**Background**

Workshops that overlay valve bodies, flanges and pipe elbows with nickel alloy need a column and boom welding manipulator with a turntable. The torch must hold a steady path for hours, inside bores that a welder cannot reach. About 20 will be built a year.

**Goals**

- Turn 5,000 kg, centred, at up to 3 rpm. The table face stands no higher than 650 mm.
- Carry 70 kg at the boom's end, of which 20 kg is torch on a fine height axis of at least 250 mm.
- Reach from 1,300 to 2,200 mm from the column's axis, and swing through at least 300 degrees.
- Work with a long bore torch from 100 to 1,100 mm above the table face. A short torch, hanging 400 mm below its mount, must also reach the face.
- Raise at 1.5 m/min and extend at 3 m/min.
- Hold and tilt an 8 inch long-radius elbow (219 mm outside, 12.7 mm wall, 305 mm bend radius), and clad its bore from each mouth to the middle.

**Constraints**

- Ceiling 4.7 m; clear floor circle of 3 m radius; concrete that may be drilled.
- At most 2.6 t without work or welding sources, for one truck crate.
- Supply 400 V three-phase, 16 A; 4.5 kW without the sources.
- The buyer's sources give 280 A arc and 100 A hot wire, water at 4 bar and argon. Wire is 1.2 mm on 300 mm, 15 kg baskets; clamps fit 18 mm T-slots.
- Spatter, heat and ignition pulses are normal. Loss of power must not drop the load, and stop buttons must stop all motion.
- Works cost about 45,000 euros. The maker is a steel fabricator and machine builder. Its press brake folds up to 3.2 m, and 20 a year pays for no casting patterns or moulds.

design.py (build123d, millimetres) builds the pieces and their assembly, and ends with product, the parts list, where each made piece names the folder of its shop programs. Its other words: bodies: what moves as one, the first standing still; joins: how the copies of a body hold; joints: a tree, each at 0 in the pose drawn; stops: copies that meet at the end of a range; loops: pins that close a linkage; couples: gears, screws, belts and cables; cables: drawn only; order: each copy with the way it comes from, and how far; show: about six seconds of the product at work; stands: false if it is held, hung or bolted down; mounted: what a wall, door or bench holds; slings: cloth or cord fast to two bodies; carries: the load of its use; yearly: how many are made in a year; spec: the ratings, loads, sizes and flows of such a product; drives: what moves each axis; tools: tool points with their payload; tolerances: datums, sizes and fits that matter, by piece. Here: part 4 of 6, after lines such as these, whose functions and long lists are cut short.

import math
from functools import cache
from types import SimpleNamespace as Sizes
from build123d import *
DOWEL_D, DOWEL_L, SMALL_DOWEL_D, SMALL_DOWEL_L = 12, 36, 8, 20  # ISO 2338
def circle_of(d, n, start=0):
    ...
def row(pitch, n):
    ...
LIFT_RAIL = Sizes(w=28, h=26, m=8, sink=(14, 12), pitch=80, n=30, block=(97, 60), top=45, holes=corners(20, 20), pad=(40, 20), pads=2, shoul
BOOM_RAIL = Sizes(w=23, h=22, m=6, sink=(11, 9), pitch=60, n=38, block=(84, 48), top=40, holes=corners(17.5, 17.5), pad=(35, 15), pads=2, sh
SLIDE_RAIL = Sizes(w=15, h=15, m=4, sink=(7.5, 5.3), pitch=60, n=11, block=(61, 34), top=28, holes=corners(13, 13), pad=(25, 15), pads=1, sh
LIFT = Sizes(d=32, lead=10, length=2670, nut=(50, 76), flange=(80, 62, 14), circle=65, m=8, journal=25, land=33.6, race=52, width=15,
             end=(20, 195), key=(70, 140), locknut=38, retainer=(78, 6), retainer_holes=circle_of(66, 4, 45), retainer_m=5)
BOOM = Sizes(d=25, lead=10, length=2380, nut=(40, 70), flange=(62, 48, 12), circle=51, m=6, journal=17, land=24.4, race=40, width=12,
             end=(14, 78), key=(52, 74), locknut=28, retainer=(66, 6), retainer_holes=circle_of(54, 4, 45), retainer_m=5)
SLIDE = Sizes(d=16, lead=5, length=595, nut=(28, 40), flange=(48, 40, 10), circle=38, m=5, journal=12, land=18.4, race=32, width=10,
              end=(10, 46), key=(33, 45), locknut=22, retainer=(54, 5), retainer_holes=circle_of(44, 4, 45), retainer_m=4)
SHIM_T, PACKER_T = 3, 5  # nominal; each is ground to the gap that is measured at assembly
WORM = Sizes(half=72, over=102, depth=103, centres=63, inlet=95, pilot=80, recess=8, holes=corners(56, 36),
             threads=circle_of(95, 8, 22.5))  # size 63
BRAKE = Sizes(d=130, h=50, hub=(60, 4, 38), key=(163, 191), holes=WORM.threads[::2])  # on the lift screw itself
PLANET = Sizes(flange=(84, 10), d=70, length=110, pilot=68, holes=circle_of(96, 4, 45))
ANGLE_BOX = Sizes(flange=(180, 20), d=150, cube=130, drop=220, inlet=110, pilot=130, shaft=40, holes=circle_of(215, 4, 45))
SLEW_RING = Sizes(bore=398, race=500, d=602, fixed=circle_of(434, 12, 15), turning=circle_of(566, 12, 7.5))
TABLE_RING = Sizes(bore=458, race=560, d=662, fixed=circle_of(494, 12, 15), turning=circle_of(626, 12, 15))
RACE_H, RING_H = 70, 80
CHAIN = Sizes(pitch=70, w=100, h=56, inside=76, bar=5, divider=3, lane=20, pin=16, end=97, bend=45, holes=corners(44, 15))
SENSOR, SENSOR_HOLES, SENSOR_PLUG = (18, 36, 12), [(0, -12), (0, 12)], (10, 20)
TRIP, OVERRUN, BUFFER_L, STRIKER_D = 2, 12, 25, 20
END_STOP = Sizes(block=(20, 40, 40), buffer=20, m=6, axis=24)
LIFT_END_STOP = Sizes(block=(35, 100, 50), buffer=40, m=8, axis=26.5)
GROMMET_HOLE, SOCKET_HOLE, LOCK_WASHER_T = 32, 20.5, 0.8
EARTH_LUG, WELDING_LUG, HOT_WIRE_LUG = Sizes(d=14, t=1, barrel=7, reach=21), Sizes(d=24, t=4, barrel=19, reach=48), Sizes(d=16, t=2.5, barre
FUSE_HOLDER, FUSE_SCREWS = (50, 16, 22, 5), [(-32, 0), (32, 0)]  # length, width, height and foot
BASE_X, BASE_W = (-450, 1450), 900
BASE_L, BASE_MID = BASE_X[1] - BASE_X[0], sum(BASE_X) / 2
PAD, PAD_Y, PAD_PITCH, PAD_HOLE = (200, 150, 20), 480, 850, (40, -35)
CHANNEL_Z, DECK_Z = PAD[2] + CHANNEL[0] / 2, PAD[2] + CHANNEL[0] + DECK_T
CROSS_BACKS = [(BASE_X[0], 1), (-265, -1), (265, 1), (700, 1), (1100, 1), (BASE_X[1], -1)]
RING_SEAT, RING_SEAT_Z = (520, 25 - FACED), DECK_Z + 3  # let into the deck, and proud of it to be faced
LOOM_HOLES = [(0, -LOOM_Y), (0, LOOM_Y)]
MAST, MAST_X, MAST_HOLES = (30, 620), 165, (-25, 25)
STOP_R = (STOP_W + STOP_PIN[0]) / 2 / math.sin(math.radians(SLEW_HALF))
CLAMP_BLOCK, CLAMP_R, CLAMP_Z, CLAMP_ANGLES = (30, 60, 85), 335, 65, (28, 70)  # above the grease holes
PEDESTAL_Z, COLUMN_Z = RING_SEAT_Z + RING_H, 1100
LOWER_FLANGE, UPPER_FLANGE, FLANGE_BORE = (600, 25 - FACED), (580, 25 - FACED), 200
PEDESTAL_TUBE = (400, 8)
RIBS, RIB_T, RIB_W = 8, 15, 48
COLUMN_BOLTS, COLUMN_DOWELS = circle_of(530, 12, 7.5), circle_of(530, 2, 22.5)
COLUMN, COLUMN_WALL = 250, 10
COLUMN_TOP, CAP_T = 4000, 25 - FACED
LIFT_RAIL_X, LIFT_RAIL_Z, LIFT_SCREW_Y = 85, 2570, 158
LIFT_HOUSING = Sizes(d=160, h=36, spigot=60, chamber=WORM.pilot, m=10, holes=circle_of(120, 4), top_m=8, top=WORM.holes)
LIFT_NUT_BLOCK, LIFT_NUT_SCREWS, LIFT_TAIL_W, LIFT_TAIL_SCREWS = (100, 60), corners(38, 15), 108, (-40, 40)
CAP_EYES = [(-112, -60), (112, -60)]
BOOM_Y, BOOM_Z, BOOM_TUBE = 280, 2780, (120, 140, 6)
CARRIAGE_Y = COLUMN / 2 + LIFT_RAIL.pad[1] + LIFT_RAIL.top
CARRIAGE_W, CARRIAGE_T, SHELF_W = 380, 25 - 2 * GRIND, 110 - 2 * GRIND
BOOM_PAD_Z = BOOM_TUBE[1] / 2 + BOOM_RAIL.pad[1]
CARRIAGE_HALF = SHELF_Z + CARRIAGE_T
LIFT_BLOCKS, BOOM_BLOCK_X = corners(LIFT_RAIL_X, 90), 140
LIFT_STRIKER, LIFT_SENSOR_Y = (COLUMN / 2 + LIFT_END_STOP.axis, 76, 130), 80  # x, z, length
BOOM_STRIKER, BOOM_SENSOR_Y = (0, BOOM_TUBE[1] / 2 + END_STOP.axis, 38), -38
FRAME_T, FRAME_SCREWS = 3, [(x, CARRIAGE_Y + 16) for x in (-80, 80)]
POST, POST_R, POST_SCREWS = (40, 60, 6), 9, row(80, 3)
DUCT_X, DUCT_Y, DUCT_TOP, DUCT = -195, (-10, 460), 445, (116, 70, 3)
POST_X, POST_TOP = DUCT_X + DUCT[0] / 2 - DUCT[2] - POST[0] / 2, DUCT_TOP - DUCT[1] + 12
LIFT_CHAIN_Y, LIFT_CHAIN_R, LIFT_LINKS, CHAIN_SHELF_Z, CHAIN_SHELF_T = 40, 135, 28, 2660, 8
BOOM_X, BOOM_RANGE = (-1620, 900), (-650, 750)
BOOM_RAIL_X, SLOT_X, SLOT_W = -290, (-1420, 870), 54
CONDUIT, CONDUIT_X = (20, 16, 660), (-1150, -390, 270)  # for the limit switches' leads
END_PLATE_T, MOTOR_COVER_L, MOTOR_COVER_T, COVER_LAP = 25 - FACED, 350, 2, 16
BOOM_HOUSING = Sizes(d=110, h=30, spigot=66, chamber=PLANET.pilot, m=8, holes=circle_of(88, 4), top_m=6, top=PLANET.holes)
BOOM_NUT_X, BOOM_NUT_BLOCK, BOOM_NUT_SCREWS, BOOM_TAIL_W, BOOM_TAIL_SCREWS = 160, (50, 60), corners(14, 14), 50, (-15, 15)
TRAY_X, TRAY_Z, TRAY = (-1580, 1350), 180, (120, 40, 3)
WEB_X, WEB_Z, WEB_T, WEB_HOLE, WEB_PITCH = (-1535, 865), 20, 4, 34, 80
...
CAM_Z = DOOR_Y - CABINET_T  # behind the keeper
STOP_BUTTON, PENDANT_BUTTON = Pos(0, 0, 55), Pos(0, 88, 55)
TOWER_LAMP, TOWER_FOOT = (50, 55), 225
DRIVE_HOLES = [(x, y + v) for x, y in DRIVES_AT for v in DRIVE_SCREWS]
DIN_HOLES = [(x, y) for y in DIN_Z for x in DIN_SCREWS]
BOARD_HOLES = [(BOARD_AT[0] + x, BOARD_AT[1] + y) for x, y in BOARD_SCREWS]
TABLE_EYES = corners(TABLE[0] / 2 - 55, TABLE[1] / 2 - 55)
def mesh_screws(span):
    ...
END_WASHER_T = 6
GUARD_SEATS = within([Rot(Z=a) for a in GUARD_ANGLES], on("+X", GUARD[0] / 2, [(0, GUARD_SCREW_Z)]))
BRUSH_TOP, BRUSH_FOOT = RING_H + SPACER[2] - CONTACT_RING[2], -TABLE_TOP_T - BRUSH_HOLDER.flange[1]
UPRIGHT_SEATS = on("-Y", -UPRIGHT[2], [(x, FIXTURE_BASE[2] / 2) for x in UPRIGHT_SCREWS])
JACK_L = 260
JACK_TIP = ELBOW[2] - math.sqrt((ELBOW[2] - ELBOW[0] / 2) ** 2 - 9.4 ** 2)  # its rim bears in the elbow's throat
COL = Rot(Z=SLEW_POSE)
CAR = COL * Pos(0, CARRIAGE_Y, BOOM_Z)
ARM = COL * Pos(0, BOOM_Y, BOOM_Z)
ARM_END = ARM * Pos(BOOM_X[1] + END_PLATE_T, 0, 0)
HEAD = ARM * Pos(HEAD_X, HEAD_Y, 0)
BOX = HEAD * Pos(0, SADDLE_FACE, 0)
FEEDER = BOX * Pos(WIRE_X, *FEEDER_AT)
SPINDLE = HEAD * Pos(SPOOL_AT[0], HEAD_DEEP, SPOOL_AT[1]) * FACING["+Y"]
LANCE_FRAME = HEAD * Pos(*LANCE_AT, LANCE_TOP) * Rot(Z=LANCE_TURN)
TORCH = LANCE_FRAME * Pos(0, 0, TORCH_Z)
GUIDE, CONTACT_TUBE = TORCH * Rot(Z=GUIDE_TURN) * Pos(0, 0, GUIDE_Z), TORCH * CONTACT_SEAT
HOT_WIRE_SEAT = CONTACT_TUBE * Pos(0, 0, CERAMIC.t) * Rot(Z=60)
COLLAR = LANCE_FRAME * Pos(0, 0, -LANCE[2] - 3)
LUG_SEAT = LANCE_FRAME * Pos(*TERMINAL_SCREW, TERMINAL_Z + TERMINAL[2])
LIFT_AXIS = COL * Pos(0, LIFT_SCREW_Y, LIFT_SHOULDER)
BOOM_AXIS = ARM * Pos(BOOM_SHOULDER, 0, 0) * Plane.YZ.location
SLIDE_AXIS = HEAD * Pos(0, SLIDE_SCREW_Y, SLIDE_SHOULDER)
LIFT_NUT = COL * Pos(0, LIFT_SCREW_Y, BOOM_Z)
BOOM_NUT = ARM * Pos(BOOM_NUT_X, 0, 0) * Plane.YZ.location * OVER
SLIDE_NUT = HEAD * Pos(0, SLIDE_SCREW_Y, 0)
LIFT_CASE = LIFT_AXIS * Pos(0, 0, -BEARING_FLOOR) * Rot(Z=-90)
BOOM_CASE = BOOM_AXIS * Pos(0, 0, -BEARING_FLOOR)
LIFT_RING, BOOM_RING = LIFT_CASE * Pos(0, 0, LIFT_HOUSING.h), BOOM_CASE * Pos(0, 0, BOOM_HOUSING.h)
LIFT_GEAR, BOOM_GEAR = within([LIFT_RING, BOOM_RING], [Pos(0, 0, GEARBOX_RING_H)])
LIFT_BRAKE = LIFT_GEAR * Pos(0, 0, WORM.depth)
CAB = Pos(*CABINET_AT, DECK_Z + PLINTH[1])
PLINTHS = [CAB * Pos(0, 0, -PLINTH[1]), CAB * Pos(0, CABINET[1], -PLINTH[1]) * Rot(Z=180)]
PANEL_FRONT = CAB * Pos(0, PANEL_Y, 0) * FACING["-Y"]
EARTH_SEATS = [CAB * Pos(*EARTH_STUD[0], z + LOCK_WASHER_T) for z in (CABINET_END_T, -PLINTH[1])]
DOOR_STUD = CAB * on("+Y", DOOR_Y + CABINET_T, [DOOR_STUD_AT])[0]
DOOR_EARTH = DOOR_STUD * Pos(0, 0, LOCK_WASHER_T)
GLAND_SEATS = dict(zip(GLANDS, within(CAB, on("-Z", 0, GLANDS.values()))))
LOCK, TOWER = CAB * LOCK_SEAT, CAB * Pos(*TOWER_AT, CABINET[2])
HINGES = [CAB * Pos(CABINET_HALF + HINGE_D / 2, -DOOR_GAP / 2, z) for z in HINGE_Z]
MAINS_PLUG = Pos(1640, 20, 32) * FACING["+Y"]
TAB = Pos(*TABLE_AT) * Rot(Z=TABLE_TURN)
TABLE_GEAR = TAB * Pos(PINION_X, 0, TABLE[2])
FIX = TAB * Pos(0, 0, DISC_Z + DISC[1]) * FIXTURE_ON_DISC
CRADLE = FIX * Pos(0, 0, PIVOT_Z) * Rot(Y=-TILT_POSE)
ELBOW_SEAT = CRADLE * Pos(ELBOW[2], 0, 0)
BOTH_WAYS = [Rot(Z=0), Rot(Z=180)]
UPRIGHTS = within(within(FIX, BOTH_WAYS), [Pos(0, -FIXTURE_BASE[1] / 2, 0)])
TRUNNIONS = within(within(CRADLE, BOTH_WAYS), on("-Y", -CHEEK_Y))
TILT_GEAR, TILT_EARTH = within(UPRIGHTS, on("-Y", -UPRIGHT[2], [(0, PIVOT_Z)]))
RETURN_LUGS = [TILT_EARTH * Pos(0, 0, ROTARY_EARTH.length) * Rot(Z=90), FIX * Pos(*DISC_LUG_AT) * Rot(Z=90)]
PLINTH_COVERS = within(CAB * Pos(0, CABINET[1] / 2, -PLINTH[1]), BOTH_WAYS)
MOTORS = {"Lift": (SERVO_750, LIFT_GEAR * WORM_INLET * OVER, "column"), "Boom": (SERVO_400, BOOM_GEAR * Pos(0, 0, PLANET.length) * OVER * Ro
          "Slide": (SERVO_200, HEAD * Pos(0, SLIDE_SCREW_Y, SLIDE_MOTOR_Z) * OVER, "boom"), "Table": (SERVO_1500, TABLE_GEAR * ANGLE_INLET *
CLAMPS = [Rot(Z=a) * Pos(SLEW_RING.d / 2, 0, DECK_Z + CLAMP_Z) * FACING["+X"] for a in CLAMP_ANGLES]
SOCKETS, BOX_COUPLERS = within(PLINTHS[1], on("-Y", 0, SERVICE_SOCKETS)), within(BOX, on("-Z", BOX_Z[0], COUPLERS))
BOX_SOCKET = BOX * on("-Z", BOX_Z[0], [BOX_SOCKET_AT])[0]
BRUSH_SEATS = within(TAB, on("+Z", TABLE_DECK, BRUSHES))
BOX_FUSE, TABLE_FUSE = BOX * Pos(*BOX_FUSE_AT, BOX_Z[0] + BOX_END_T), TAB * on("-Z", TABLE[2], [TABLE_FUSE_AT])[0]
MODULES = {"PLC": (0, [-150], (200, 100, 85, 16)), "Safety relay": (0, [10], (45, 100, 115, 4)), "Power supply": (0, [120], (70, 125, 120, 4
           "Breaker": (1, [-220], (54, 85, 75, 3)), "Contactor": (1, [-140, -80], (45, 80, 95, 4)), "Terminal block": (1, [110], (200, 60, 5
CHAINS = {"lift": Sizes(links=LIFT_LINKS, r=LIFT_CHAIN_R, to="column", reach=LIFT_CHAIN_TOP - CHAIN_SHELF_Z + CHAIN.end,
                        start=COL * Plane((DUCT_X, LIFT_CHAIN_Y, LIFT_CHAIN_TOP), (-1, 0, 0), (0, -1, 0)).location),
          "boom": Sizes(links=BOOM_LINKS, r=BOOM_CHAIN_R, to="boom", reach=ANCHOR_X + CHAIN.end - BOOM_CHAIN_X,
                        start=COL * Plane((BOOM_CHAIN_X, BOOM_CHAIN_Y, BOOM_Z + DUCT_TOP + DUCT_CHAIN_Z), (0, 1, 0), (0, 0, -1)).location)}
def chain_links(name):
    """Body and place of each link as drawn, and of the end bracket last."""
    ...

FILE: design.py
# ================================================================ copies, in the order of assembly
# Socket screws are 12.9 on rails, blocks, shelves and the lift's striker, else 8.8. All but those of covers, clamps and terminals get thread lock.
PLACES, BODIES = {}, {"base": []}


def point(at, *shift):
    return [round(v, 3) for v in (at * Pos(*shift) if shift else at).position]


def toward(at, way="+Z", length=1):
    way = FACING[way] * Pos(0, 0, length) if isinstance(way, str) else Pos(*way)
    return [round(v, 6) + 0.0 for v in (at * way).position - at.position]


def fit(piece, body, places, way="+Z", travel=150, path=(), **words):
    """Enters copies of a piece on a body, and gives their steps. Ways are the piece's own."""
    steps = {}
    for at in places if isinstance(places, list) else [places]:
        PLACES.setdefault(piece, []).append(at)
        BODIES.setdefault(body, []).append(name := f"{piece}-{len(PLACES[piece])}")
        how = words or ({"path": [toward(at, *move) for move in path]} if path else {"from": toward(at, way), "travel": travel})
        steps.setdefault(str(how), {"put": [], **how})["put"].append(name)
    return list(steps.values())


def unit(*parts):
    """The parts of one bought unit go in as one, the way that the first does."""
    return [{**parts[0][0], "put": [name for steps in parts for step in steps for name in step["put"]]}]


def group(name, at, way, travel, *parts):
    how = {"path": [toward(at, *move) for move in way]} if isinstance(way, list) else {"from": toward(at, way), "travel": travel}
    return [{"group": name, "steps": sum(parts, [])}, {"put": ["@" + name], **how}]


def singly(steps):
    return [{**step, "put": [name]} for step in steps for name in step["put"]]


def screws(body, m, length, frames, seats, deep=0, kind="Screw", room=2):
    return fit(f"{kind} M{m}x{length}", body, sunk(within(frames, seats), deep), travel=length + max(deep, 0) + room)


def buttons(body, m, length, frames, seats):
    return screws(body, m, length, frames, seats, kind="Button screw", room=25)


def sunk_screws(body, m, length, frames, seats):
    return screws(body, m, length, frames, seats, m + 1)


def pads(name, rail, body, seats):
    return fit(f"{name} rail pad", body, within(seats, [Pos(x, 0, 0) for x in row(rail.pitch * rail.n / rail.pads, rail.pads)]))


def rails(name, rail, body, seats, length):
    return fit(f"{name} rail", body, seats) + screws(body, rail.m, length, seats, on("+Z", rail.h, rail_holes(rail)), rail.sink[1])


def blocks(name, rail, body, seats, spots, end):
    """Blocks slide on from one end of their rails."""
    off = (rail.pitch * rail.n + rail.block[0]) / 2 + 2
    return [step for x in spots for step in fit(f"{name} block", body, within(seats, [Pos(x, 0, 0)]), path=[("+X", end * off - x), ("+Z", 150)])]


def ball_screw(name, screw, axis, nut_body, nut_face, **way):
    return unit(fit(f"{name} ball screw", f"{name.lower()} screw", axis, **way), fit(f"{name} ball nut", nut_body, nut_face))


def nut_screws(screw, body, nut_face, length):
    return screws(body, screw.m, length, nut_face, on("-Z", -screw.flange[2], nut_holes(screw)))


def bearing(name, kind, body, at, way, travel):
    return unit(fit(f"{name} {kind} bearing outer ring", body, at, way, travel), fit(f"{name} {kind} bearing inner ring", f"{name.lower()} screw", at))


def fixed_end(name, screw, axis, body, length):
    top, off = axis * Pos(0, 0, 2 * screw.width), screw.end[1] + 20
    return (bearing(name, "thrust", body, axis, "+Z", off) + bearing(name, "thrust", body, axis * Pos(0, 0, screw.width), "+Z", off)
            + fit(f"{name} locknut", f"{name.lower()} screw", top, travel=off) + fit(f"{name} retainer", body, top, travel=off)
            + screws(body, screw.retainer_m, length, top, on("+Z", screw.retainer[1], screw.retainer_holes)) + fit(f"{name} key", f"{name.lower()} screw", axis, "+X"))


def tail_end(name, screw, axis, body, **way):
    end = axis * Pos(0, 0, -screw.length)
    return bearing(name, "tail", body, end * Pos(0, 0, -screw.width), "-Z", 60) + fit(f"{name} tail block", body, end, **way)


def motor(name, length):
    servo, at, body = MOTORS[name]
    return (unit(fit(f"{name} servo", body, at, "-Z", 80), fit(f"{name} rotor", f"{name.lower()} rotor", at))
            + screws(body, servo.m, length, at, on("-Z", -servo.flange, servo_holes(servo))))


def end_stops(name, body, frame, ends):
    return fit(name, body, within(within(frame, ends), [Pos(0, OVERRUN + BUFFER_L)]))


def limits(body, frame, ends, switches, buffer="Buffer", stop=END_STOP):
    return (fit(buffer, body, within(within(frame, ends), on("-Y", OVERRUN + BUFFER_L, [(0, stop.axis)])), travel=2 * stop.m + 2)
            + fit("Limit switch", body, within(frame, switches)) + screws(body, 4, 16, within(frame, switches), on("+Z", SENSOR[2], SENSOR_HOLES), 4))


def drag_chain(name, end_wall, way):
    links, start = chain_links(name), CHAINS[name].start
    body, end = links[-1]
    chain = group(f"{name} chain", COL, way, 0,
                  fit("Chain start", "carriage", start),
                  *[fit("Chain link", link, at, "+Y") for link, at in links[:-1]],
                  fit("Chain end", body, end, "+Y"),
                  *[unit(*[fit("Chain pin", link, at * seat) for link, at in links]) for seat in on("+X", CHAIN.w / 2) + on("-X", -CHAIN.w / 2)])
    return chain + screws("carriage", 5, 16, start, CHAIN_START_SEATS, -DUCT[2]) + screws(body, 5, 20, end, CHAIN_END_SEATS, -end_wall)


def couplers(body, seats, wall, piece="Coupler"):
    return fit(piece, body, seats, travel=25) + fit("Nut M12", body, within(seats, on("-Z", -wall)), travel=25)


def sockets(piece, body, seats, wall):
    return fit(piece, body, seats, travel=35) + fit("Socket nut", body, within(seats, on("-Z", -wall)), travel=30)


def glands(size, seats):
    return fit(f"Gland {size}", "base", seats, travel=25) + fit(f"Gland nut {size}", "base", within(seats, on("-Z", -CABINET_END_T)), travel=25)


def earth_lug(seat, body="base"):
    return fit("Lock washer", body, seat * Pos(0, 0, -LOCK_WASHER_T), travel=25) + fit("Earth lug", body, seat, travel=25)


def welding_lug(body, seat):
    return (fit("Welding lug", body, seat) + fit("Lock washer", body, seat * Pos(0, 0, WELDING_LUG.t))
            + screws(body, 8, 20, seat, on("+Z", WELDING_LUG.t + LOCK_WASHER_T)))


def fuse_holder(body, seat):
    return fit("Fuse holder", body, seat, travel=30) + screws(body, 4, 12, seat, on("+Z", FUSE_HOLDER[3], FUSE_SCREWS), room=100)


def on_cabinet(piece, seat, holes, m, length):
    return fit(piece, "base", CAB * seat) + screws("base", m, length, CAB * seat, on("-Z", -CABINET_T, holes), room=60)


PADS = within(within(Pos(BASE_MID, 0, 0), BOTH_WAYS), [Pos(x, -PAD_Y, 0) for x in row(PAD_PITCH, 3)])
CROSS_CHANNELS = [Pos(x, 0, CHANNEL_Z) * Rot(Z=-90 * way) for x, way in CROSS_BACKS]
DECK, SLEW_SEAT, PEDESTAL = Pos(0, 0, DECK_Z), Pos(0, 0, RING_SEAT_Z), COL * Pos(0, 0, PEDESTAL_Z)
MAST_FOOT = Pos(MAST_X, -(BASE_W + MAST[0]) / 2, CHANNEL_Z)
BASE_STEPS = [
    group("base frame", DECK, "+Z", 300,
          fit("Deck", "base", DECK),
          fit("Ring seat", "base", SLEW_SEAT),
          fit("Side channel", "base", within(within(Pos(BASE_MID, 0, CHANNEL_Z), BOTH_WAYS), [Pos(0, -BASE_W / 2, 0)]), "-Z"),
          fit("Cross channel", "base", CROSS_CHANNELS[:2] + CROSS_CHANNELS[3:], "-Z"),
          fit("Cable channel", "base", CROSS_CHANNELS[2], "-Z"),
          fit("Foot pad", "base", PADS, "-Z"),
          fit("Slew stop", "base", SLEW_SEAT * Pos(STOP_R, 0, 0)),
          fit("Slew clamp block", "base", [DECK * Rot(Z=a) * Pos(CLAMP_R, 0, 0) for a in CLAMP_ANGLES]),
          fit("Loom bush", "base", within(SLEW_SEAT, on("+Z", 0, LOOM_HOLES)) + within(CROSS_CHANNELS[2], CHANNEL_HOLES))),
    fit("Eye bolt M16", "base", within([PADS[k] for k in (0, 2, 3, 5)], [Pos(-PAD_HOLE[0], PAD_HOLE[1], PAD[2])])),
    unit(fit("Slew fixed race", "base", SLEW_SEAT), fit("Slew turning race", "column", COL * SLEW_SEAT)),
    sunk_screws("base", 16, 80, SLEW_SEAT, on("+Z", RACE_H, SLEW_RING.fixed)),
    fit("Cable mast", "base", MAST_FOOT, "-Y"),
    screws("base", 6, 40, MAST_FOOT, on("-Y", -MAST[0] / 2, [(0, z) for z in MAST_HOLES])),
    group("pedestal", COL, "+Z", 300,
          fit("Lower flange", "column", PEDESTAL),
          fit("Stop pin", "column", PEDESTAL * Pos(-STOP_R, 0, 0), "-Z"),
          fit("Pedestal tube", "column", PEDESTAL * Pos(0, 0, LOWER_FLANGE[1])),
          fit("Pedestal rib", "column", [PEDESTAL * Rot(Z=360 * k / RIBS) * Pos(PEDESTAL_TUBE[0] / 2, 0, LOWER_FLANGE[1]) for k in range(RIBS)], "+X"),
          fit("Upper flange", "column", COL * Pos(0, 0, COLUMN_Z - 2 * UPPER_FLANGE[1])),
          fit("Dowel 12x36", "column", within(COL, on("+Z", COLUMN_Z - UPPER_FLANGE[1] - DOWEL_L / 2, COLUMN_DOWELS)))),
    singly(screws("column", 16, 50, PEDESTAL, on("+Z", LOWER_FLANGE[1], SLEW_RING.turning))),
    *[fit("Slew clamp screw", f"slew clamp {k + 1}", at, travel=60) for k, at in enumerate(CLAMPS)],
]

LIFT_RAILS = [COL * Plane((x, CARRIAGE_Y - LIFT_RAIL.top, LIFT_RAIL_Z), (0, 0, 1), (0, 1, 0)).location for x in (-LIFT_RAIL_X, LIFT_RAIL_X)]
LIFT_NUT_FACE = LIFT_NUT * Pos(0, 0, -LIFT_NUT_BLOCK[1] / 2)
SHELVES = within(CAR, SHELF_PLACES)
CHAIN_SHELF = COL * Pos(DUCT_X, LIFT_CHAIN_Y - 2 * LIFT_CHAIN_R, CHAIN_SHELF_Z)
DUCT_AT = COL * Pos(DUCT_X, 0, BOOM_Z + DUCT_TOP)
LOWER_BELLOWS = (COLUMN_Z + FRAME_T, BOOM_Z - CARRIAGE_HALF - FRAME_T)
UPPER_BELLOWS = (BOOM_Z + CARRIAGE_HALF + FRAME_T, COLUMN_TOP - FRAME_T)


def bellows(name, span, lower, upper):
    return (fit("Bellows frame", lower, COL * Pos(0, 0, span[0] - FRAME_T), path=[("+Z", 30), ("+Y", 300)]) + buttons(lower, 5, 10, COL, on("+Z", span[0], FRAME_SCREWS))
            + fit("Bellows frame", upper, COL * Pos(0, 0, span[1]), "+Y") + buttons(upper, 5, 10, COL, on("-Z", span[1], FRAME_SCREWS))
            + fit(name, "column", COL * Pos(0, 0, span[0]), "+Y", 200))


COLUMN_STEPS = [
    group("column", COL, "+Z", 200,
          fit("Column window half", "column", COL * Pos(0, 0, COLUMN_Z)),
          fit("Column rail half", "column", COL * Pos(0, 0, COLUMN_Z), "+Y"),
          fit("Column foot", "column", COL * Pos(0, 0, COLUMN_Z - UPPER_FLANGE[1]), "-Z"),
          fit("Loom bush", "column", within(COL, on("-Z", COLUMN_Z - UPPER_FLANGE[1], LOOM_HOLES))),
          fit("Column cap", "column", COL * Pos(0, 0, COLUMN_TOP)),
          pads("Lift", LIFT_RAIL, "column", LIFT_RAILS),
          fit("Chain shelf", "column", CHAIN_SHELF, "-Y"),
          end_stops("Lift end stop", "column", COL, LIFT_ENDS),
          fit("Cable grommet", "column", COL * Pos(*CAP_CABLE_HOLE, COLUMN_TOP + CAP_T)),
          fit("Eye bolt M16", "column", within(within(COL, on("+Z", COLUMN_TOP + CAP_T, CAP_EYES)), [Rot(Z=90)])),
          rails("Lift", LIFT_RAIL, "column", LIFT_RAILS, 30),
          blocks("Lift", LIFT_RAIL, "carriage", LIFT_RAILS, [BOOM_Z - LIFT_RAIL_Z - z for _, z in LIFT_BLOCKS[:2]], -1),
          fit("Lift bearing housing", "column", LIFT_CASE),
          sunk_screws("column", 10, 45, LIFT_RING, on("+Z", 0, LIFT_HOUSING.holes)),
          group("lift screw", COL, [("-Z", LIFT.end[1] + 40), ("+Y", 300)], 0,
                ball_screw("Lift", LIFT, LIFT_AXIS, "carriage", LIFT_NUT_FACE),
                fit("Lift nut housing", "carriage", LIFT_NUT, travel=1500),
                nut_screws(LIFT, "carriage", LIFT_NUT_FACE, 30)),
          fixed_end("Lift", LIFT, LIFT_AXIS, "column", 16),
          tail_end("Lift", LIFT, LIFT_AXIS, "column", path=[("-Z", 30), ("+Y", 200)]),
          fit("Lift tail shim", "column", within(COL, on("+Y", COLUMN / 2, [(0, LIFT_TAIL_Z)])), path=[("+Y", 30), ("+Z", 200)]),
          sunk_screws("column", 10, 65, LIFT_AXIS, on("+Y", 32, [(x, -LIFT.length - tail_thick(LIFT) / 2) for x in LIFT_TAIL_SCREWS])),
          fit("Lift gearbox ring", "column", LIFT_RING, travel=200),
          unit(fit("Lift gearbox", "column", LIFT_GEAR, travel=200), fit("Lift worm wheel", "lift screw", LIFT_GEAR * Rot(Z=90)), fit("Lift worm", "lift rotor", MOTORS["Lift"][1])),
          screws("column", 8, 140, LIFT_GEAR, on("+Z", WORM.depth, WORM.holes), WORM.recess),
          fit("Brake key", "lift screw", LIFT_AXIS, "+X"),
          unit(fit("Safety brake", "column", LIFT_BRAKE), fit("Brake rotor", "lift screw", LIFT_BRAKE * Rot(Z=90))),
          screws("column", 8, 60, LIFT_BRAKE, on("+Z", BRAKE.h, BRAKE.holes)),
          motor("Lift", 20),
          limits("column", COL, LIFT_ENDS, LIFT_SWITCHES, "Lift buffer", LIFT_END_STOP)),
    singly(screws("column", 16, 40, COL, on("+Z", COLUMN_Z, COLUMN_BOLTS))),

    group("carriage", CAR, "+Y", 400,
          fit("Carriage plate", "carriage", CAR),
          *[group(f"shelf {k + 1}", at, "+Y", 150, fit("Carriage shelf", "carriage", at),
                  fit("Dowel 8x20", "carriage", sunk(within(at, SHELF_DOWEL_SEATS), SMALL_DOWEL_L / 2))) for k, at in enumerate(SHELVES)],
          sunk_screws("carriage", 12, 30, CAR, SHELF_SEATS),
          fit("Lift striker", "carriage", within(CAR, on("-Y", 0, [LIFT_STRIKER[:2]]))),
          fit("Boom striker", "carriage", within(CAR, on("+Y", CARRIAGE_T, [BOOM_STRIKER[:2]]))),
          sunk_screws("carriage", 12, 30, CAR, LIFT_STRIKER_SEATS),
          sunk_screws("carriage", 8, 30, CAR, BOOM_STRIKER_SEAT),
          fit("Block dowel", "carriage", sunk(within(CAR, BLOCK_DOWELS), CARRIAGE_T - 1))),
    sunk_screws("carriage", 8, 25, CAR, LIFT_BLOCK_SEATS),
    sunk_screws("carriage", 10, 30, CAR, on("+Y", CARRIAGE_T, LIFT_NUT_SCREWS)),
    bellows("Lower bellows", LOWER_BELLOWS, "column", "carriage"),
    bellows("Upper bellows", UPPER_BELLOWS, "carriage", "column"),
    group("duct", CAR, "-X", 300,
          fit("Duct post", "carriage", CAR * Pos(POST_X, -POST[1] / 2, 0)),
          fit("Cable duct", "carriage", DUCT_AT),
          *[fit("Duct end", "carriage", DUCT_AT * Pos(0, y, 0), way) for y, way in ((DUCT_Y[0] - DUCT[2], "-Y"), (DUCT_Y[1], "+Y"))]),
    sunk_screws("carriage", 6, 25, CAR, POST_SEATS),
]

BOOM_RAILS = within(within(ARM, [Rot(X=0), Rot(X=180)]), [Pos(BOOM_RAIL_X, 0, BOOM_PAD_Z)])
BOOM_NUT_FACE = BOOM_NUT * Pos(0, 0, -BOOM_NUT_BLOCK[1] / 2)
STOP_CLAMP, LID = ARM * Pos(STOP_CLAMP_X, -BOOM_TUBE[0] / 2, 0), ARM_END * Pos(MOTOR_COVER_L - COVER_LAP, 0, 0)
BOOM_STEPS = [
    group("boom", ARM, "+Y", 400,
          fit("Boom slot half", "boom", ARM),
          singly(fit("Lead conduit", "boom", [ARM * on("+X", x + CONDUIT[2] / 2, [CONDUIT_AT])[0] for x in CONDUIT_X], "+Y")),
          fit("Slot backing", "boom", ARM * Pos(0, -BOOM_INSIDE, 0), "+Y"),
          fit("Boom tray half", "boom", ARM, "+Y"),
          pads("Boom", BOOM_RAIL, "boom", BOOM_RAILS),
          end_stops("End stop", "boom", ARM, BOOM_ENDS),
          fit("Boom end plate", "boom", ARM_END, "+X"),
          fit("Clevis plate", "boom", [ARM * Pos(BOOM_X[0], 0, z) for z in row(BOOM_TUBE[1] - CLEVIS_T, 2)], "+Y", 200),
          fit("Clevis face", "boom", HEAD, "+Y"),
          rails("Boom", BOOM_RAIL, "boom", BOOM_RAILS, 25),
          blocks("Boom", BOOM_RAIL, "carriage", BOOM_RAILS, [x - BOOM_RAIL_X for x in (-BOOM_BLOCK_X, BOOM_BLOCK_X)], 1),
          fit("Boom nut housing", "carriage", BOOM_NUT, "-X"),
          ball_screw("Boom", BOOM, BOOM_AXIS, "carriage", BOOM_NUT_FACE, travel=2450),
          nut_screws(BOOM, "carriage", BOOM_NUT_FACE, 20),
          fit("Boom bearing housing", "boom", BOOM_CASE),
          sunk_screws("boom", 8, 40, BOOM_RING, on("+Z", 0, BOOM_HOUSING.holes)),
          fixed_end("Boom", BOOM, BOOM_AXIS, "boom", 16),
          tail_end("Boom", BOOM, BOOM_AXIS, "boom", way="-Z", travel=420),
          fit("Boom tail shim", "boom", within(ARM, on("-Y", BOOM_INSIDE, [(BOOM_TAIL_X, 0)])), "-X", 420),
          screws("boom", 8, 20, ARM, BOOM_TAIL_SEATS),
          fit("Boom gearbox ring", "boom", BOOM_RING),
          unit(fit("Boom gearbox", "boom", BOOM_GEAR), fit("Boom planet carrier", "boom screw", BOOM_GEAR), fit("Boom sun shaft", "boom rotor", MOTORS["Boom"][1])),
          screws("boom", 6, 50, BOOM_GEAR, on("+Z", PLANET.flange[1], PLANET.holes)),
          motor("Boom", 16),
          group("motor cover", ARM, "+X", 400, fit("Motor cover", "boom", ARM_END), fit("Motor cover lid", "boom", LID, "+X"),
                fit("Cable grommet", "boom", within(LID, on("+X", MOTOR_COVER_T, [LID_HOLE])))),
          buttons("boom", 5, 10, ARM_END, MOTOR_COVER_SEATS),
          screws("boom", 6, 12, ARM, BOOM_EARTH_SEAT),
          limits("boom", ARM, BOOM_ENDS, BOOM_SWITCHES)),
    fit("Block packer", "carriage", within(SHELVES, on("+Z", -PACKER_T, BOOM_BLOCKS)), "+Y"),
    sunk_screws("carriage", 6, 30, SHELVES, BOOM_BLOCK_SEATS),
    sunk_screws("carriage", 8, 30, CAR, BOOM_NUT_SEATS),
    group("tray", ARM, "+Y", 400,
          fit("Tray web", "boom", ARM * WEB_AT),
          fit("Cable tray", "boom", ARM * Pos(0, TRAY_Y, TRAY_Z)),
          fit("Cable grommet", "boom", ARM * Pos(0, TRAY_Y, TRAY_Z) * Pos(*TRAY_HOLE, TRAY[2])),
          fit("Chain anchor", "boom", ARM * Pos(ANCHOR_X, TRAY_Y, BOOM_CHAIN_Z))),
    screws("boom", 6, 12, ARM * WEB_AT, on("+Y", WEB_T, WEB_SCREWS)),
    fit("Stop clamp", "boom", STOP_CLAMP, path=[("+Z", STOP_LIP[1] + 2), ("-Y", 150)]),
    fit("Tommy screw", "boom", within(STOP_CLAMP, on("-Z", -BOOM_TUBE[1] / 2, [(0, STOP_SCREW_Y)]))),
    drag_chain("lift", CHAIN_SHELF_T, [("-Z", 80), ("-X", 300)]),
    drag_chain("boom", ANCHOR_T, [("+Z", 60), ("+Y", 300)]),
    fit("Duct floor", "carriage", DUCT_AT, path=[("-Z", 25), ("+Y", 300)]),
    buttons("carriage", 4, 8, DUCT_AT, DUCT_FLOOR_SEATS),
]

SLIDE_RAILS = [HEAD * Plane((x, SADDLE_Y - SLIDE_RAIL.top, SLIDE_RAIL_Z), (0, 0, 1), (0, 1, 0)).location for x in (-SLIDE_RAIL_X, SLIDE_RAIL_X)]
SLIDE_NUT_FACE = SLIDE_NUT * Pos(0, 0, -SLIDE_NUT_BLOCK[1] / 2)
SADDLE_BACK = HEAD * Pos(0, SADDLE_Y, 0)
LANCE_CLAMPS = [HEAD * Pos(*LANCE_AT, z) for z in LANCE_CLAMP_Z]
CORES = [LANCE_FRAME * Pos(*at, top) for at, top in zip(CORE_HOLES, (ARGON_TOP, WATER_TOP, CONDUCTOR_TOP, WATER_TOP))]
HEAD_STEPS = [
    group("head", HEAD, "+Y", 300,
          fit("Head bed", "boom", HEAD * Pos(0, BED_Y, 0)),
          end_stops("End stop", "boom", HEAD, SLIDE_ENDS),
          pads("Slide", SLIDE_RAIL, "boom", SLIDE_RAILS),
          fit("Head front side", "boom", HEAD * Pos((HEAD_T - HEAD_W) / 2, 0, 0), "-X"),
          fit("Head rear side", "boom", HEAD * Pos((HEAD_W - HEAD_T) / 2, 0, 0), "+X"),
          fit("Head bridge", "boom", HEAD, "-Y"),
          fit("Head top", "boom", HEAD * Pos(0, 0, HEAD_Z[1] - HEAD_T)),
          fit("Head bottom", "boom", HEAD * Pos(0, 0, HEAD_Z[0]), "-Z"),
          fit("Dowel 8x20", "boom", within(HEAD, on("-Y", BRIDGE_T - 1, HEAD_DOWELS))),
          fit("Spool bracket", "boom", HEAD * Pos(SPOOL_AT[0], HEAD_DEEP, SPOOL_AT[1])),
          screws("boom", 6, 20, HEAD * Pos(0, 0, HEAD_Z[1] - HEAD_T), SPOOL_BRACKET_SEATS),
          rails("Slide", SLIDE_RAIL, "boom", SLIDE_RAILS, 20),
          blocks("Slide", SLIDE_RAIL, "saddle", SLIDE_RAILS, [z - SLIDE_RAIL_Z for _, z in SLIDE_BLOCKS[:2]], 1),
          limits("boom", HEAD, SLIDE_ENDS, SLIDE_SWITCHES),
          group("slide drive", HEAD, "+Y", 200,
                ball_screw("Slide", SLIDE, SLIDE_AXIS, "saddle", SLIDE_NUT_FACE),
                fit("Slide nut housing", "saddle", SLIDE_NUT, travel=400),
                nut_screws(SLIDE, "saddle", SLIDE_NUT_FACE, 20),
                fit("Slide bearing block", "boom", SLIDE_AXIS),
                fixed_end("Slide", SLIDE, SLIDE_AXIS, "boom", 12),
                tail_end("Slide", SLIDE, SLIDE_AXIS, "boom", way="-Z"),
                fit("Coupling", "slide screw", SLIDE_AXIS),
                screws("slide screw", 4, 8, SLIDE_AXIS, COUPLING_SEATS[:1], 2, "Set screw"),
                group("slide motor", HEAD, "+Z", 100, fit("Slide motor bracket", "boom", HEAD * Pos(0, SLIDE_SCREW_Y, SLIDE_MOTOR_Z)), motor("Slide", 20)),
                screws("slide screw", 4, 8, SLIDE_AXIS, COUPLING_SEATS[1:], kind="Set screw")),
          screws("boom", 6, 20, HEAD, SLIDE_TAIL_SEATS + SLIDE_BEARING_SEATS + MOTOR_BRACKET_SEATS),
          fit("Upper head cover", "boom", HEAD, "-Y"),
          fit("Lower head cover", "boom", HEAD, "-Y"),
          buttons("boom", 4, 8, HEAD, cover_seats(UPPER_COVER_SCREWS + LOWER_COVER_SCREWS))),
    screws("boom", 12, 25, HEAD, on("-Y", -CLEVIS_T, HEAD_BOLTS)),
    group("saddle", HEAD, "+Y", 200,
          fit("Saddle", "saddle", SADDLE_BACK),
          fit("Slide striker", "saddle", within(SADDLE_BACK, on("-Y", 0, [SLIDE_STRIKER[:2]]))),
          sunk_screws("saddle", 8, 20, SADDLE_BACK, on("+Y", SADDLE[1], [SLIDE_STRIKER[:2]]))),
    sunk_screws("saddle", 4, 14, SADDLE_BACK, SADDLE_BLOCK_SEATS),
    sunk_screws("saddle", 5, 20, BOX, on("+Y", 0, SLIDE_NUT_SCREWS)),
    group("lance", HEAD, [("+Z", 250), ("+Y", 300)], 0,
          fit("Torch head", "saddle", TORCH),
          fit("Water plug", "saddle", sunk(within(TORCH, WATER_CROSSING), 0.3)),
          fit("Core tube", "saddle", CORES[1::2]),
          fit("Argon tube", "saddle", CORES[0]),
          fit("Conductor", "saddle", CORES[2]),
          fit("Torch insulator", "saddle", TORCH, travel=1500),
          fit("Lance liner", "saddle", LANCE_FRAME * Pos(0, 0, LINER_TOP), travel=1500),
          group("lance shell", HEAD, "+Z", 1500,
                fit("Torch barrel", "saddle", COLLAR),
                fit("Barrel collar", "saddle", COLLAR),
                fit("Lance tube", "saddle", LANCE_FRAME),
                fit("Lance holder", "saddle", LANCE_FRAME * Pos(0, 0, -HOLDER_DROP), travel=500)),
          *[fit("Lance clamp", "saddle", at, travel=400) + fit("Insulating bush", "saddle", at, travel=400) for at in LANCE_CLAMPS[::-1]],
          screws("saddle", 8, 50, LANCE_CLAMPS, PINCH_SEAT),
          fit("Lance cap", "saddle", LANCE_FRAME),
          fit("Lance spring", "saddle", LANCE_FRAME * Pos(0, 0, INSULATOR_T)),
          fit("Lance terminal", "saddle", LANCE_FRAME * Pos(0, 0, TERMINAL_Z)),
          screws("saddle", 6, 16, LANCE_FRAME * Pos(0, 0, TERMINAL_Z), CONDUCTOR_SCREWS, kind="Set screw"),
          welding_lug("saddle", LUG_SEAT),  # a shrink sleeve covers lug, terminal and spring
          fit("Hose union", "saddle", CORES[1::2]),
          fit("Hose union", "saddle", CORES[0]),
          fit("Wire guide", "saddle", GUIDE, "-Z"),
          screws("saddle", 4, 20, GUIDE, GUIDE_SCREW),
          fit("Ceramic bush", "saddle", within(CONTACT_TUBE, on("+Z", 0) + on("-Z", -GUIDE_T)), travel=25),
          fit("Contact tube", "saddle", CONTACT_TUBE * Rot(Z=math.degrees(math.atan2(TO_POOL.Y, TO_POOL.X))), "-Z"),
          fit("Hot-wire lug", "saddle", HOT_WIRE_SEAT, travel=25),
          fit("Nut M8", "saddle", HOT_WIRE_SEAT * Pos(0, 0, HOT_WIRE_LUG.t), travel=25),
          fit("Lead strap", "saddle", COLLAR * Pos(0, 0, 5), in_place="wound"),
          fit("Gas nozzle", "saddle", TORCH * NOZZLE_SEAT),
          fit("Collet", "saddle", TORCH * NOZZLE_SEAT, "-Z"),
          fit("Electrode", "saddle", TORCH * NOZZLE_SEAT),
          fit("Back cap", "saddle", TORCH * BACK_CAP_SEAT)),
    screws("saddle", 8, 30, LANCE_CLAMPS, CLAMP_SEATS, 2 * CLAMP_HALF - CLAMP_FOOT),
    group("feeder box", HEAD, "+Y", 300,
          fit("Feeder case", "saddle", BOX),
          fit("Feeder floor", "saddle", BOX * Pos(0, 0, BOX_Z[0]), "-Z"),
          fit("Feeder roof", "saddle", BOX * Pos(0, 0, BOX_Z[1] - BOX_END_T)),
          fit("Loom bush", "saddle", within(BOX, on("+X", BOX_X[1], [BOX_INLET]))),
          fit("Cable grommet", "saddle", within(BOX, on("-Z", BOX_Z[0], [(WIRE_X, FEEDER_AT[0])]) + on("+X", BOX_X[1], [FEEDER_INLET]))),
          fuse_holder("saddle", BOX_FUSE),
          couplers("saddle", BOX_COUPLERS, BOX_END_T),
          couplers("saddle", [BOX * Pos(WIRE_X, FEEDER_AT[0], BOX_Z[1])], BOX_END_T, "Wire inlet"),
          sockets("Welding socket", "saddle", [BOX_SOCKET], BOX_END_T)),
    screws("saddle", 6, 16, BOX, on("+Y", BOX_T, BOX_SCREWS)),
    group("feeder", FEEDER, "-X", 250,
          unit(fit("Wire feeder", "saddle", FEEDER), fit("Feed roll", "feed roll", FEEDER * Pos(0, *ROLL_AT))),
          fit("Feeder insulator", "saddle", within(FEEDER, on("+X", FEEDER_REACH, FEEDER_SCREWS)), travel=25)),
    screws("saddle", 6, 12, BOX, FEEDER_SEATS),
    group("feeder door", HEAD, "-X", 100,
          fit("Feeder door", "saddle", BOX),
          fit("Door grip", "saddle", sunk(within(BOX, GRIP_SEATS), COVER_T), "-Z"),
          buttons("saddle", 4, 8, within(BOX, GRIP_SEATS), on("+Z", 0, circle_of(36, 2)))),
    buttons("saddle", 4, 8, BOX, FEEDER_DOOR_SEATS),
    unit(fit("Spool spindle", "boom", SPINDLE), fit("Spool hub", "spool", SPINDLE * Pos(0, 0, SPOOL_SET))),
    screws("boom", 8, 25, SPINDLE, on("-Z", -SPOOL_BRACKET_T, SPINDLE_SCREWS)),
    fit("Wire spool", "spool", SPINDLE * Pos(0, 0, SPOOL_SET)),
]

CABINET_STEPS = [
    fit("Front plinth", "base", PLINTHS[0]),
    fit("Rear plinth", "base", PLINTHS[1]),
    screws("base", 8, 16, PLINTHS[0], on("+Z", PLINTH[3], PLINTH_BOLTS)),
    couplers("base", SOCKETS[:3], PLINTH[3]),
    sockets("Welding socket", "base", SOCKETS[3:-1], PLINTH[3]),
    sockets("Control socket", "base", SOCKETS[-1:], PLINTH[3]),
    earth_lug(EARTH_SEATS[1]),
    screws("base", 8, 12, EARTH_SEATS[1], on("+Z", EARTH_LUG.t)),
    group("cabinet", CAB, "+Z", 100,
          fit("Cabinet shell", "base", CAB),
          fit("Panel boss", "base", within(PANEL_FRONT, on("+Z", -PANEL[2], PANEL_SCREWS)), travel=450),
          fit("Cabinet floor", "base", CAB, "-Z"),
          fit("Cabinet roof", "base", CAB * Pos(0, 0, CABINET[2] - CABINET_END_T)),
          fit("Cabinet lip", "base", [CAB * Pos(0, 0, z) for z in (CABINET_END_T, CABINET[2] - CABINET_END_T - RETURN)], "-Y"),
          fit("Hinge pin half", "base", HINGES, "+X"),
          fit("Loom bush", "base", within(CAB, on("+Z", CABINET_END_T, [FLOOR_HOLE]))),
          glands("M16", list(GLAND_SEATS.values())[:-1]),
          glands("M25", [GLAND_SEATS["mains"]]),
          fit("Eye bolt M12", "base", within(within(CAB, on("+Z", CABINET[2], ROOF_EYES)), [Rot(Z=-45)])),
          fit("Nut M12", "base", within(CAB, on("-Z", CABINET[2] - CABINET_END_T, ROOF_EYES)), travel=25),
          screws("base", 8, 16, CAB, on("-Z", 0, EARTH_STUD)),
          earth_lug(EARTH_SEATS[0]),
          fit("Nut M8", "base", EARTH_SEATS[0] * Pos(0, 0, EARTH_LUG.t), travel=25),
          on_cabinet("Isolator", ISOLATOR_SEAT, ISOLATOR_SCREWS, 4, 8),
          on_cabinet("Filter vent", VENT_SEAT, VENT_SCREWS, 4, 8),
          on_cabinet("Cabinet cooler", COOLER_SEAT, COOLER_SCREWS, 6, 12),
          unit(fit("Stop box", "base", CAB * STOP_SEAT), fit("Stop button", "base", CAB * STOP_SEAT * STOP_BUTTON)),
          screws("base", 4, 8, CAB * STOP_SEAT, on("-Z", -CABINET_T, STOP_SCREWS)),
          unit(fit("Tower foot", "base", TOWER), *[fit(f"{colour} lamp", "base", TOWER * Pos(0, 0, TOWER_FOOT + k * TOWER_LAMP[1])) for k, colour in enumerate(("Green", "Amber", "Red"))]),
          screws("base", 4, 8, TOWER, on("-Z", -CABINET_END_T, TOWER_SCREWS), room=60)),
    screws("base", 8, 16, CAB, on("+Z", CABINET_END_T, PLINTH_BOLTS)),
    fit("Nut M8", "base", within(CAB, on("-Z", -PLINTH[3], PLINTH_BOLTS)), travel=20),
    *[group(f"plinth cover {k + 1}", at, "+X", 60, fit("Plinth cover", "base", at),
            fit("Loom bush", "base", within(at, on("+X", PLINTH[0] / 2, [PLINTH_BUSH_AT])))) for k, at in enumerate(PLINTH_COVERS)],
    buttons("base", 5, 10, PLINTHS, PLINTH_COVER_SEATS),
    group("control panel", PANEL_FRONT, "+Z", 450,
          fit("Mounting panel", "base", PANEL_FRONT),
          fit("Standoff", "base", within(PANEL_FRONT, on("+Z", -PANEL[2], BOARD_HOLES)), "-Z"),
          fit("Top-hat rail", "base", within(PANEL_FRONT, on("+Z", 0, [(0, y) for y in DIN_Z]))),
          buttons("base", 5, 10, PANEL_FRONT, on("+Z", 1, DIN_HOLES)),
          fit("Servo drive", "base", within(PANEL_FRONT, on("+Z", 0, DRIVES_AT))),
          buttons("base", 5, 10, PANEL_FRONT, on("+Z", 4, DRIVE_HOLES)),
          *[fit(name, "base", PANEL_FRONT * Pos(x, DIN_Z[rail], 0), "+X", DIN_L) for name, (rail, spots, _) in MODULES.items() for x in spots],
          fit("Arc voltage board", "base", PANEL_FRONT * Pos(*BOARD_AT, STANDOFF[1] - PANEL[2])),
          screws("base", 3, 8, PANEL_FRONT, on("+Z", STANDOFF[1] - PANEL[2] + BOARD[2], BOARD_HOLES))),
    screws("base", 6, 16, PANEL_FRONT, on("+Z", 0, PANEL_SCREWS)),
    group("door", CAB, [("+Z", 32), ("-Y", 300)], 0,
          fit("Cabinet door", "door", CAB * Pos(0, DOOR_Y, 0)),
          fit("Hinge socket half", "door", HINGES, "+X"),
          fit("Earth stud", "door", DOOR_STUD),
          earth_lug(DOOR_EARTH, "door"),
          fit("Nut M8", "door", DOOR_EARTH * Pos(0, 0, EARTH_LUG.t), travel=25),
          fit("Door seal", "door", CAB, "+Y"),
          unit(fit("Lock plate", "door", LOCK), fit("Lock handle", "door lock", LOCK)),
          buttons("door", 4, 8, LOCK, on("-Z", -CABINET_T, LOCK_HOLES)),
          fit("Lock cam", "door lock", LOCK * Pos(0, 0, CAM_Z), "-Z"),
          buttons("door lock", 5, 10, LOCK, on("-Z", CAM_Z - 3))),
    unit(fit("Pendant", "base", CAB * PENDANT_SEAT), fit("Pendant stop button", "base", CAB * PENDANT_SEAT * PENDANT_BUTTON)),
    fit("Mains plug", "base", MAINS_PLUG),
]

SIDES = within(within(TAB, BOTH_WAYS), [Pos(0, -TABLE[1] / 2, 0)])
ENDS = within(within(TAB * Rot(Z=90), BOTH_WAYS), [Pos(0, -TABLE[0] / 2, 0)])
RAIL_LEVELS = [Pos(0, RAIL_SET + TABLE_RAIL[0] / 2, z) for z in (LOW_RAIL_Z, TABLE[2] - TABLE_RAIL[1] / 2)]
MESHES = [within(faces, on("-Y", MESH_SET, [(0, MESH_Z)])) for faces in (SIDES, ENDS)]
RING, DISC_BOTTOM, PINION = TAB * Pos(0, 0, TABLE_DECK), TAB * Pos(0, 0, DISC_Z), TABLE_GEAR * Pos(0, 0, PINION_Z)
GUARDS = within(RING * Pos(GUARD_X, 0, 0), BOTH_WAYS)
FEET = [TAB * Pos(*at) * Rot(Z=turn) for at, turn in zip(LEGS, (0, 270, 90, 180))]
GREASE_INLETS, GREASE_OUTLETS = within(TAB, on("-Z", TABLE[2], GREASE_NIPPLES)), within(RING, GREASE_PORTS)
BRIDGE_SEAT = CRADLE * on("+X", BRIDGE_X)[0]
TABLE_STEPS = [
    group("table frame", TAB, "-Y", 1500,
          fit("Table top", "base", TAB * Pos(0, 0, TABLE[2])),
          fit("Table leg", "base", within(TAB, on("+Z", FOOT_T, LEGS)), "-Z"),
          fit("Table bearer", "base", [TAB * Pos(x, 0, TABLE[2] - TABLE_RAIL[1] / 2) * Rot(Z=90) for x in (-BEARER_X, BEARER_X)], "-Z", 450),
          fit("Table side rail", "base", within(SIDES, RAIL_LEVELS), "-Y"),
          fit("Table end rail", "base", within(ENDS, RAIL_LEVELS), "-Y"),
          *[fit("Mesh strip", "base", within(faces, [Pos(x, MESH_SET, MESH_Z) for x, _ in mesh_screws(span)[::2]]), "-Y") for faces, span in zip((SIDES, ENDS), TABLE)],
          fit("Table foot", "base", FEET, "-Z"),
          fit("Guard lug", "base", within(GUARDS, [Rot(Z=a) * Pos((GUARD[0] - GUARD_LUG[0]) / 2 - GUARD[2], 0, 0) for a in GUARD_ANGLES])),
          fit("Screw M16x45", "base", within(FEET, on("+Z", 45, [FOOT_JACK])), path=[("+Z", 130), ("+X", 200), ("-Y", 300)]),
          fit("Dowel 12x36", "base", within(RING, on("+Z", -TABLE_TOP_T, RACE_DOWELS))),
          fit("Grease nipple", "base", within(RING, on("+Z", 0, GREASE_NIPPLES)), travel=25),
          fit("Grease union", "base", GREASE_INLETS),
          fuse_holder("base", TABLE_FUSE),
          group("table drive", TAB, "-Z", 550,
                unit(fit("Table gearbox", "base", TABLE_GEAR), fit("Table output shaft", "pinion", TABLE_GEAR), fit("Table input shaft", "table rotor", MOTORS["Table"][1])),
                motor("Table", 25)),
          screws("base", 12, 35, TABLE_GEAR, on("-Z", -ANGLE_BOX.flange[1], ANGLE_BOX.holes))),
    fit("Eye bolt M16", "base", within(within(TAB, on("+Z", TABLE_DECK, TABLE_EYES[:2])), [Rot(Z=10)])),
    unit(fit("Table fixed race", "base", RING), fit("Table ring gear", "table", RING)),
    sunk_screws("base", 16, 70, RING, on("+Z", RACE_H, TABLE_RING.fixed)),
    fit("Grease union", "base", GREASE_OUTLETS, travel=25),
    fit("Table pinion", "pinion", PINION),
    fit("End washer", "pinion", PINION * Pos(0, 0, TOOTH_W)),
    screws("pinion", 12, 30, PINION, on("+Z", TOOTH_W + END_WASHER_T)),
    group("spacer", TAB, "+Z", 150,
          fit("Disc spacer", "table", RING * Pos(0, 0, RING_H)),
          fit("Dowel 12x36", "table", within(RING, on("+Z", RING_H + (SPACER[2] - DOWEL_L) / 2, DISC_DOWELS)))),

    group("disc", TAB, "+Z", 200,
          fit("Table disc", "table", DISC_BOTTOM),
          fit("Contact ring", "table", DISC_BOTTOM * Pos(0, 0, -CONTACT_RING[2]), "-Z"),
          screws("table", 8, 20, DISC_BOTTOM, on("-Z", -CONTACT_RING[2], CONTACT_SCREWS))),
    sunk_screws("table", 16, 70, DISC_BOTTOM, on("+Z", DISC[1], TABLE_RING.turning)),
    fit("Gear guard", "base", GUARDS, "+Y", 650),
    screws("base", 6, 16, GUARDS, GUARD_SEATS),
    *[group(f"brush {k + 1}", TAB, [("-Z", 250), ("-Y", 700)], 0, fit("Brush holder", "base", at), fit("Brush spring", "base", at * Pos(0, 0, BRUSH_HOLDER.floor)),
            fit("Earth brush", "base", at * Pos(0, 0, BRUSH_TOP))) for k, at in enumerate(BRUSH_SEATS)],
    fit("Wide washer", "base", within(BRUSH_SEATS, on("-Z", BRUSH_FOOT, BRUSH_SCREWS)), travel=25),
    screws("base", 6, 20, BRUSH_SEATS, on("-Z", BRUSH_FOOT - WIDE_WASHER[2], BRUSH_SCREWS)),
    *[fit(name, "base", seats) + buttons("base", 5, 10, seats, on("+Z", MESH_T, mesh_screws(span))) for name, seats, span in zip(("Side mesh", "End mesh"), MESHES, TABLE)],
    group("fixture", FIX, "+Z", 30,
          fit("Fixture base", "table", FIX),
          fit("Dowel 12x36", "table", within(FIX, on("+Z", FIXTURE_BASE[2] - DOWEL_L, FIXTURE_DOWELS))),
          fit("Fixture upright", "table", UPRIGHTS[1], "-Y"),
          sunk_screws("table", 10, 30, UPRIGHTS[1], UPRIGHT_SEATS),
          fit("Tilt bush", "table", within(UPRIGHTS[1], on("-Y", 0, [(0, PIVOT_Z)])), "-Z"),
          group("cradle", FIX, "-Y", 200,
                fit("Cradle back", "cradle", CRADLE * Pos(CRADLE_BACK, 0, 0)),
                fit("Cradle vee", "cradle", [CRADLE * Pos(ELBOW[2], 0, 0) * Rot(Y=a) * Pos(-ELBOW[2], 0, 0) for a in (-VEE_ANGLE, VEE_ANGLE)], "+X"),
                fit("Cradle post", "cradle", within(BRIDGE_SEAT, on("+Z", 0, [(0, -POST_Y), (0, POST_Y)]))),
                fit("Cradle cheek", "cradle", [CRADLE * Pos(0, y, 0) for y in row(2 * CHEEK_Y + CHEEK_T, 2)], "+X"),
                fit("Drive trunnion", "cradle", TRUNNIONS[0]),
                fit("Idle trunnion", "cradle", TRUNNIONS[1]),
                fit("Tilt key", "cradle", TRUNNIONS[0], "+X")),
          fit("Tilt bush", "table", within(UPRIGHTS[0], on("-Y", 0, [(0, PIVOT_Z)]))),
          fit("Fixture upright", "table", UPRIGHTS[0], "-Y"),
          sunk_screws("table", 10, 30, UPRIGHTS[0], UPRIGHT_SEATS),
          unit(fit("Tilt gearbox", "table", TILT_GEAR), fit("Tilt worm wheel", "cradle", TILT_GEAR * Rot(Z=TILT_POSE)), fit("Tilt worm", "handwheel", TILT_GEAR * WORM_INLET)),
          screws("table", 8, 110, TILT_GEAR, on("+Z", WORM.depth, WORM.holes), WORM.recess),
          unit(fit("Rotary earth housing", "table", TILT_EARTH), fit("Rotary earth shaft", "cradle", TILT_EARTH)),
          screws("table", 8, 25, TILT_EARTH, on("+Z", ROTARY_EARTH.flange[2], WORM.holes)),
          fit("Handwheel", "handwheel", TILT_GEAR * WORM_INLET),
          screws("handwheel", 8, 25, TILT_GEAR * WORM_INLET, on("+Z", 80)),
          fit("Elbow", "cradle", ELBOW_SEAT, "+X", 400),
          group("bridge", CRADLE, "+X", 150, fit("Clamp bridge", "cradle", BRIDGE_SEAT), fit("Jack nut", "cradle", BRIDGE_SEAT * Pos(0, 0, BRIDGE[0]))),
          screws("cradle", 16, 70, BRIDGE_SEAT, on("+Z", BRIDGE[0], [(0, -POST_Y), (0, POST_Y)])),
          fit("Jack screw", "cradle", within(CRADLE, on("+X", JACK_TIP + JACK_L)))),
    singly(screws("table", 12, 45, FIX, on("+Z", FIXTURE_BASE[2], FIXTURE_SCREWS))),
    *[welding_lug("table", seat) for seat in RETURN_LUGS],
]
ORDER = sum(TABLE_STEPS + BASE_STEPS + COLUMN_STEPS + BOOM_STEPS + HEAD_STEPS + CABINET_STEPS, [])


def copies(piece):
    return [f"{piece}-{k + 1}" for k in range(len(PLACES[piece]))]


def joined(how, to, *pieces):
    """Each copy of these pieces, joined to the nearest copy of the first."""
    def nearest(at):
        return min(zip(copies(to), PLACES[to]), key=lambda copy: (copy[1].position - at.position).length)[0]

    return [[name, nearest(at), how] for piece in pieces for name, at in zip(copies(piece), PLACES[piece])]


def seated(piece, *hosts):
    """The copies of a piece in their order, each pressed into its host."""
    return [[name, host if "-" in host else f"{host}-1", "press"] for name, host in zip(copies(piece), hosts, strict=True)]


JOINS = sum([  # welds are MAG; glue is epoxy
    joined("weld", "Deck", "Ring seat", "Side channel", "Cross channel", "Cable channel", "Slew clamp block"),
    joined("weld", "Ring seat", "Slew stop"),
    joined("weld", "Side channel", "Foot pad"),
    joined("weld", "Lower flange", "Stop pin", "Pedestal tube", "Pedestal rib"),
    joined("weld", "Pedestal tube", "Pedestal rib"),
    joined("weld", "Upper flange", "Pedestal tube", "Pedestal rib"),
    joined("weld", "Column window half", "Column rail half", "Column foot", "Column cap", "Chain shelf"),
    joined("weld", "Column rail half", "Column foot", "Column cap", "Lift rail pad", "Lift end stop"),
    [[stop, f"{wall}-1", "weld"] for stop, wall in zip(copies("End stop"), ["Boom slot half"] * 2 + ["Head bed"] * 2)],
    joined("weld", "Cable duct", "Duct post", "Duct end"),
    joined("weld", "Boom slot half", "Lead conduit", "Slot backing", "Boom tray half", "Boom rail pad", "Boom end plate", "Clevis plate"),
    joined("weld", "Boom tray half", "Boom rail pad", "Boom end plate", "Clevis plate"),
    joined("weld", "Clevis face", "Clevis plate"),
    joined("weld", "Motor cover", "Motor cover lid"),
    joined("weld", "Cable tray", "Tray web", "Chain anchor"),
    joined("weld", "Head bed", "Slide rail pad"),
    joined("weld", "Head front side", "Head bed", "Head bridge", "Head top", "Head bottom"),
    joined("weld", "Head rear side", "Head bed", "Head bridge", "Head top", "Head bottom"),
    joined("weld", "Feeder case", "Feeder floor", "Feeder roof"),
    joined("weld", "Cabinet shell", "Panel boss", "Cabinet floor", "Cabinet roof", "Hinge pin half"),
    [[lip, f"Cabinet {end}-1", "weld"] for lip, end in zip(copies("Cabinet lip"), ("floor", "roof"))],
    joined("weld", "Cabinet door", "Hinge socket half", "Earth stud"),
    joined("weld", "Table top", "Table leg", "Table bearer", "Guard lug"),
    joined("weld", "Table leg", "Table foot", "Mesh strip"),
    [[bearer, rail, "weld"] for bearer in copies("Table bearer") for rail in copies("Table side rail")[1::2]],  # the upper rails
    [[rail, leg, "weld"] for piece in ("Table side rail", "Table end rail") for rail, at in zip(copies(piece), PLACES[piece])
     for leg, foot in zip(copies("Table leg"), PLACES["Table leg"]) if abs((at.inverse() * foot).position.Y) < LEG[0]],
    joined("weld", "Cradle back", "Cradle vee", "Cradle post", "Cradle cheek"),
    joined("weld", "Cradle cheek", "Drive trunnion", "Idle trunnion"),
    joined("weld", "Clamp bridge", "Jack nut"),
    joined("solder", "Torch head", "Water plug", "Core tube", "Argon tube", "Conductor"),  # this and the next two are silver-brazed by torch
    joined("solder", "Barrel collar", "Torch barrel", "Lance tube"),
    joined("solder", "Lance tube", "Lance holder"),
    joined("glue", "Lance tube", "Lance cap"),  # the cores slide in it; with the terminal off, head and cores draw out
    joined("rests", "Torch head", "Lance liner"),
    joined("clamp", "Torch barrel", "Wire guide"),
    joined("clamp", "Electrode", "Collet"),
    joined("tie", "Barrel collar", "Lead strap"),
    seated("Hose union", *copies("Core tube"), "Argon tube"),  # pushed on; its O-ring and grab ring grip all round
    joined("glue", "Cabinet door", "Door seal"),
    joined("glue", "Lance holder", "Insulating bush"),
    joined("glue", "Fixture upright", "Tilt bush"),  # this and the next with retaining compound
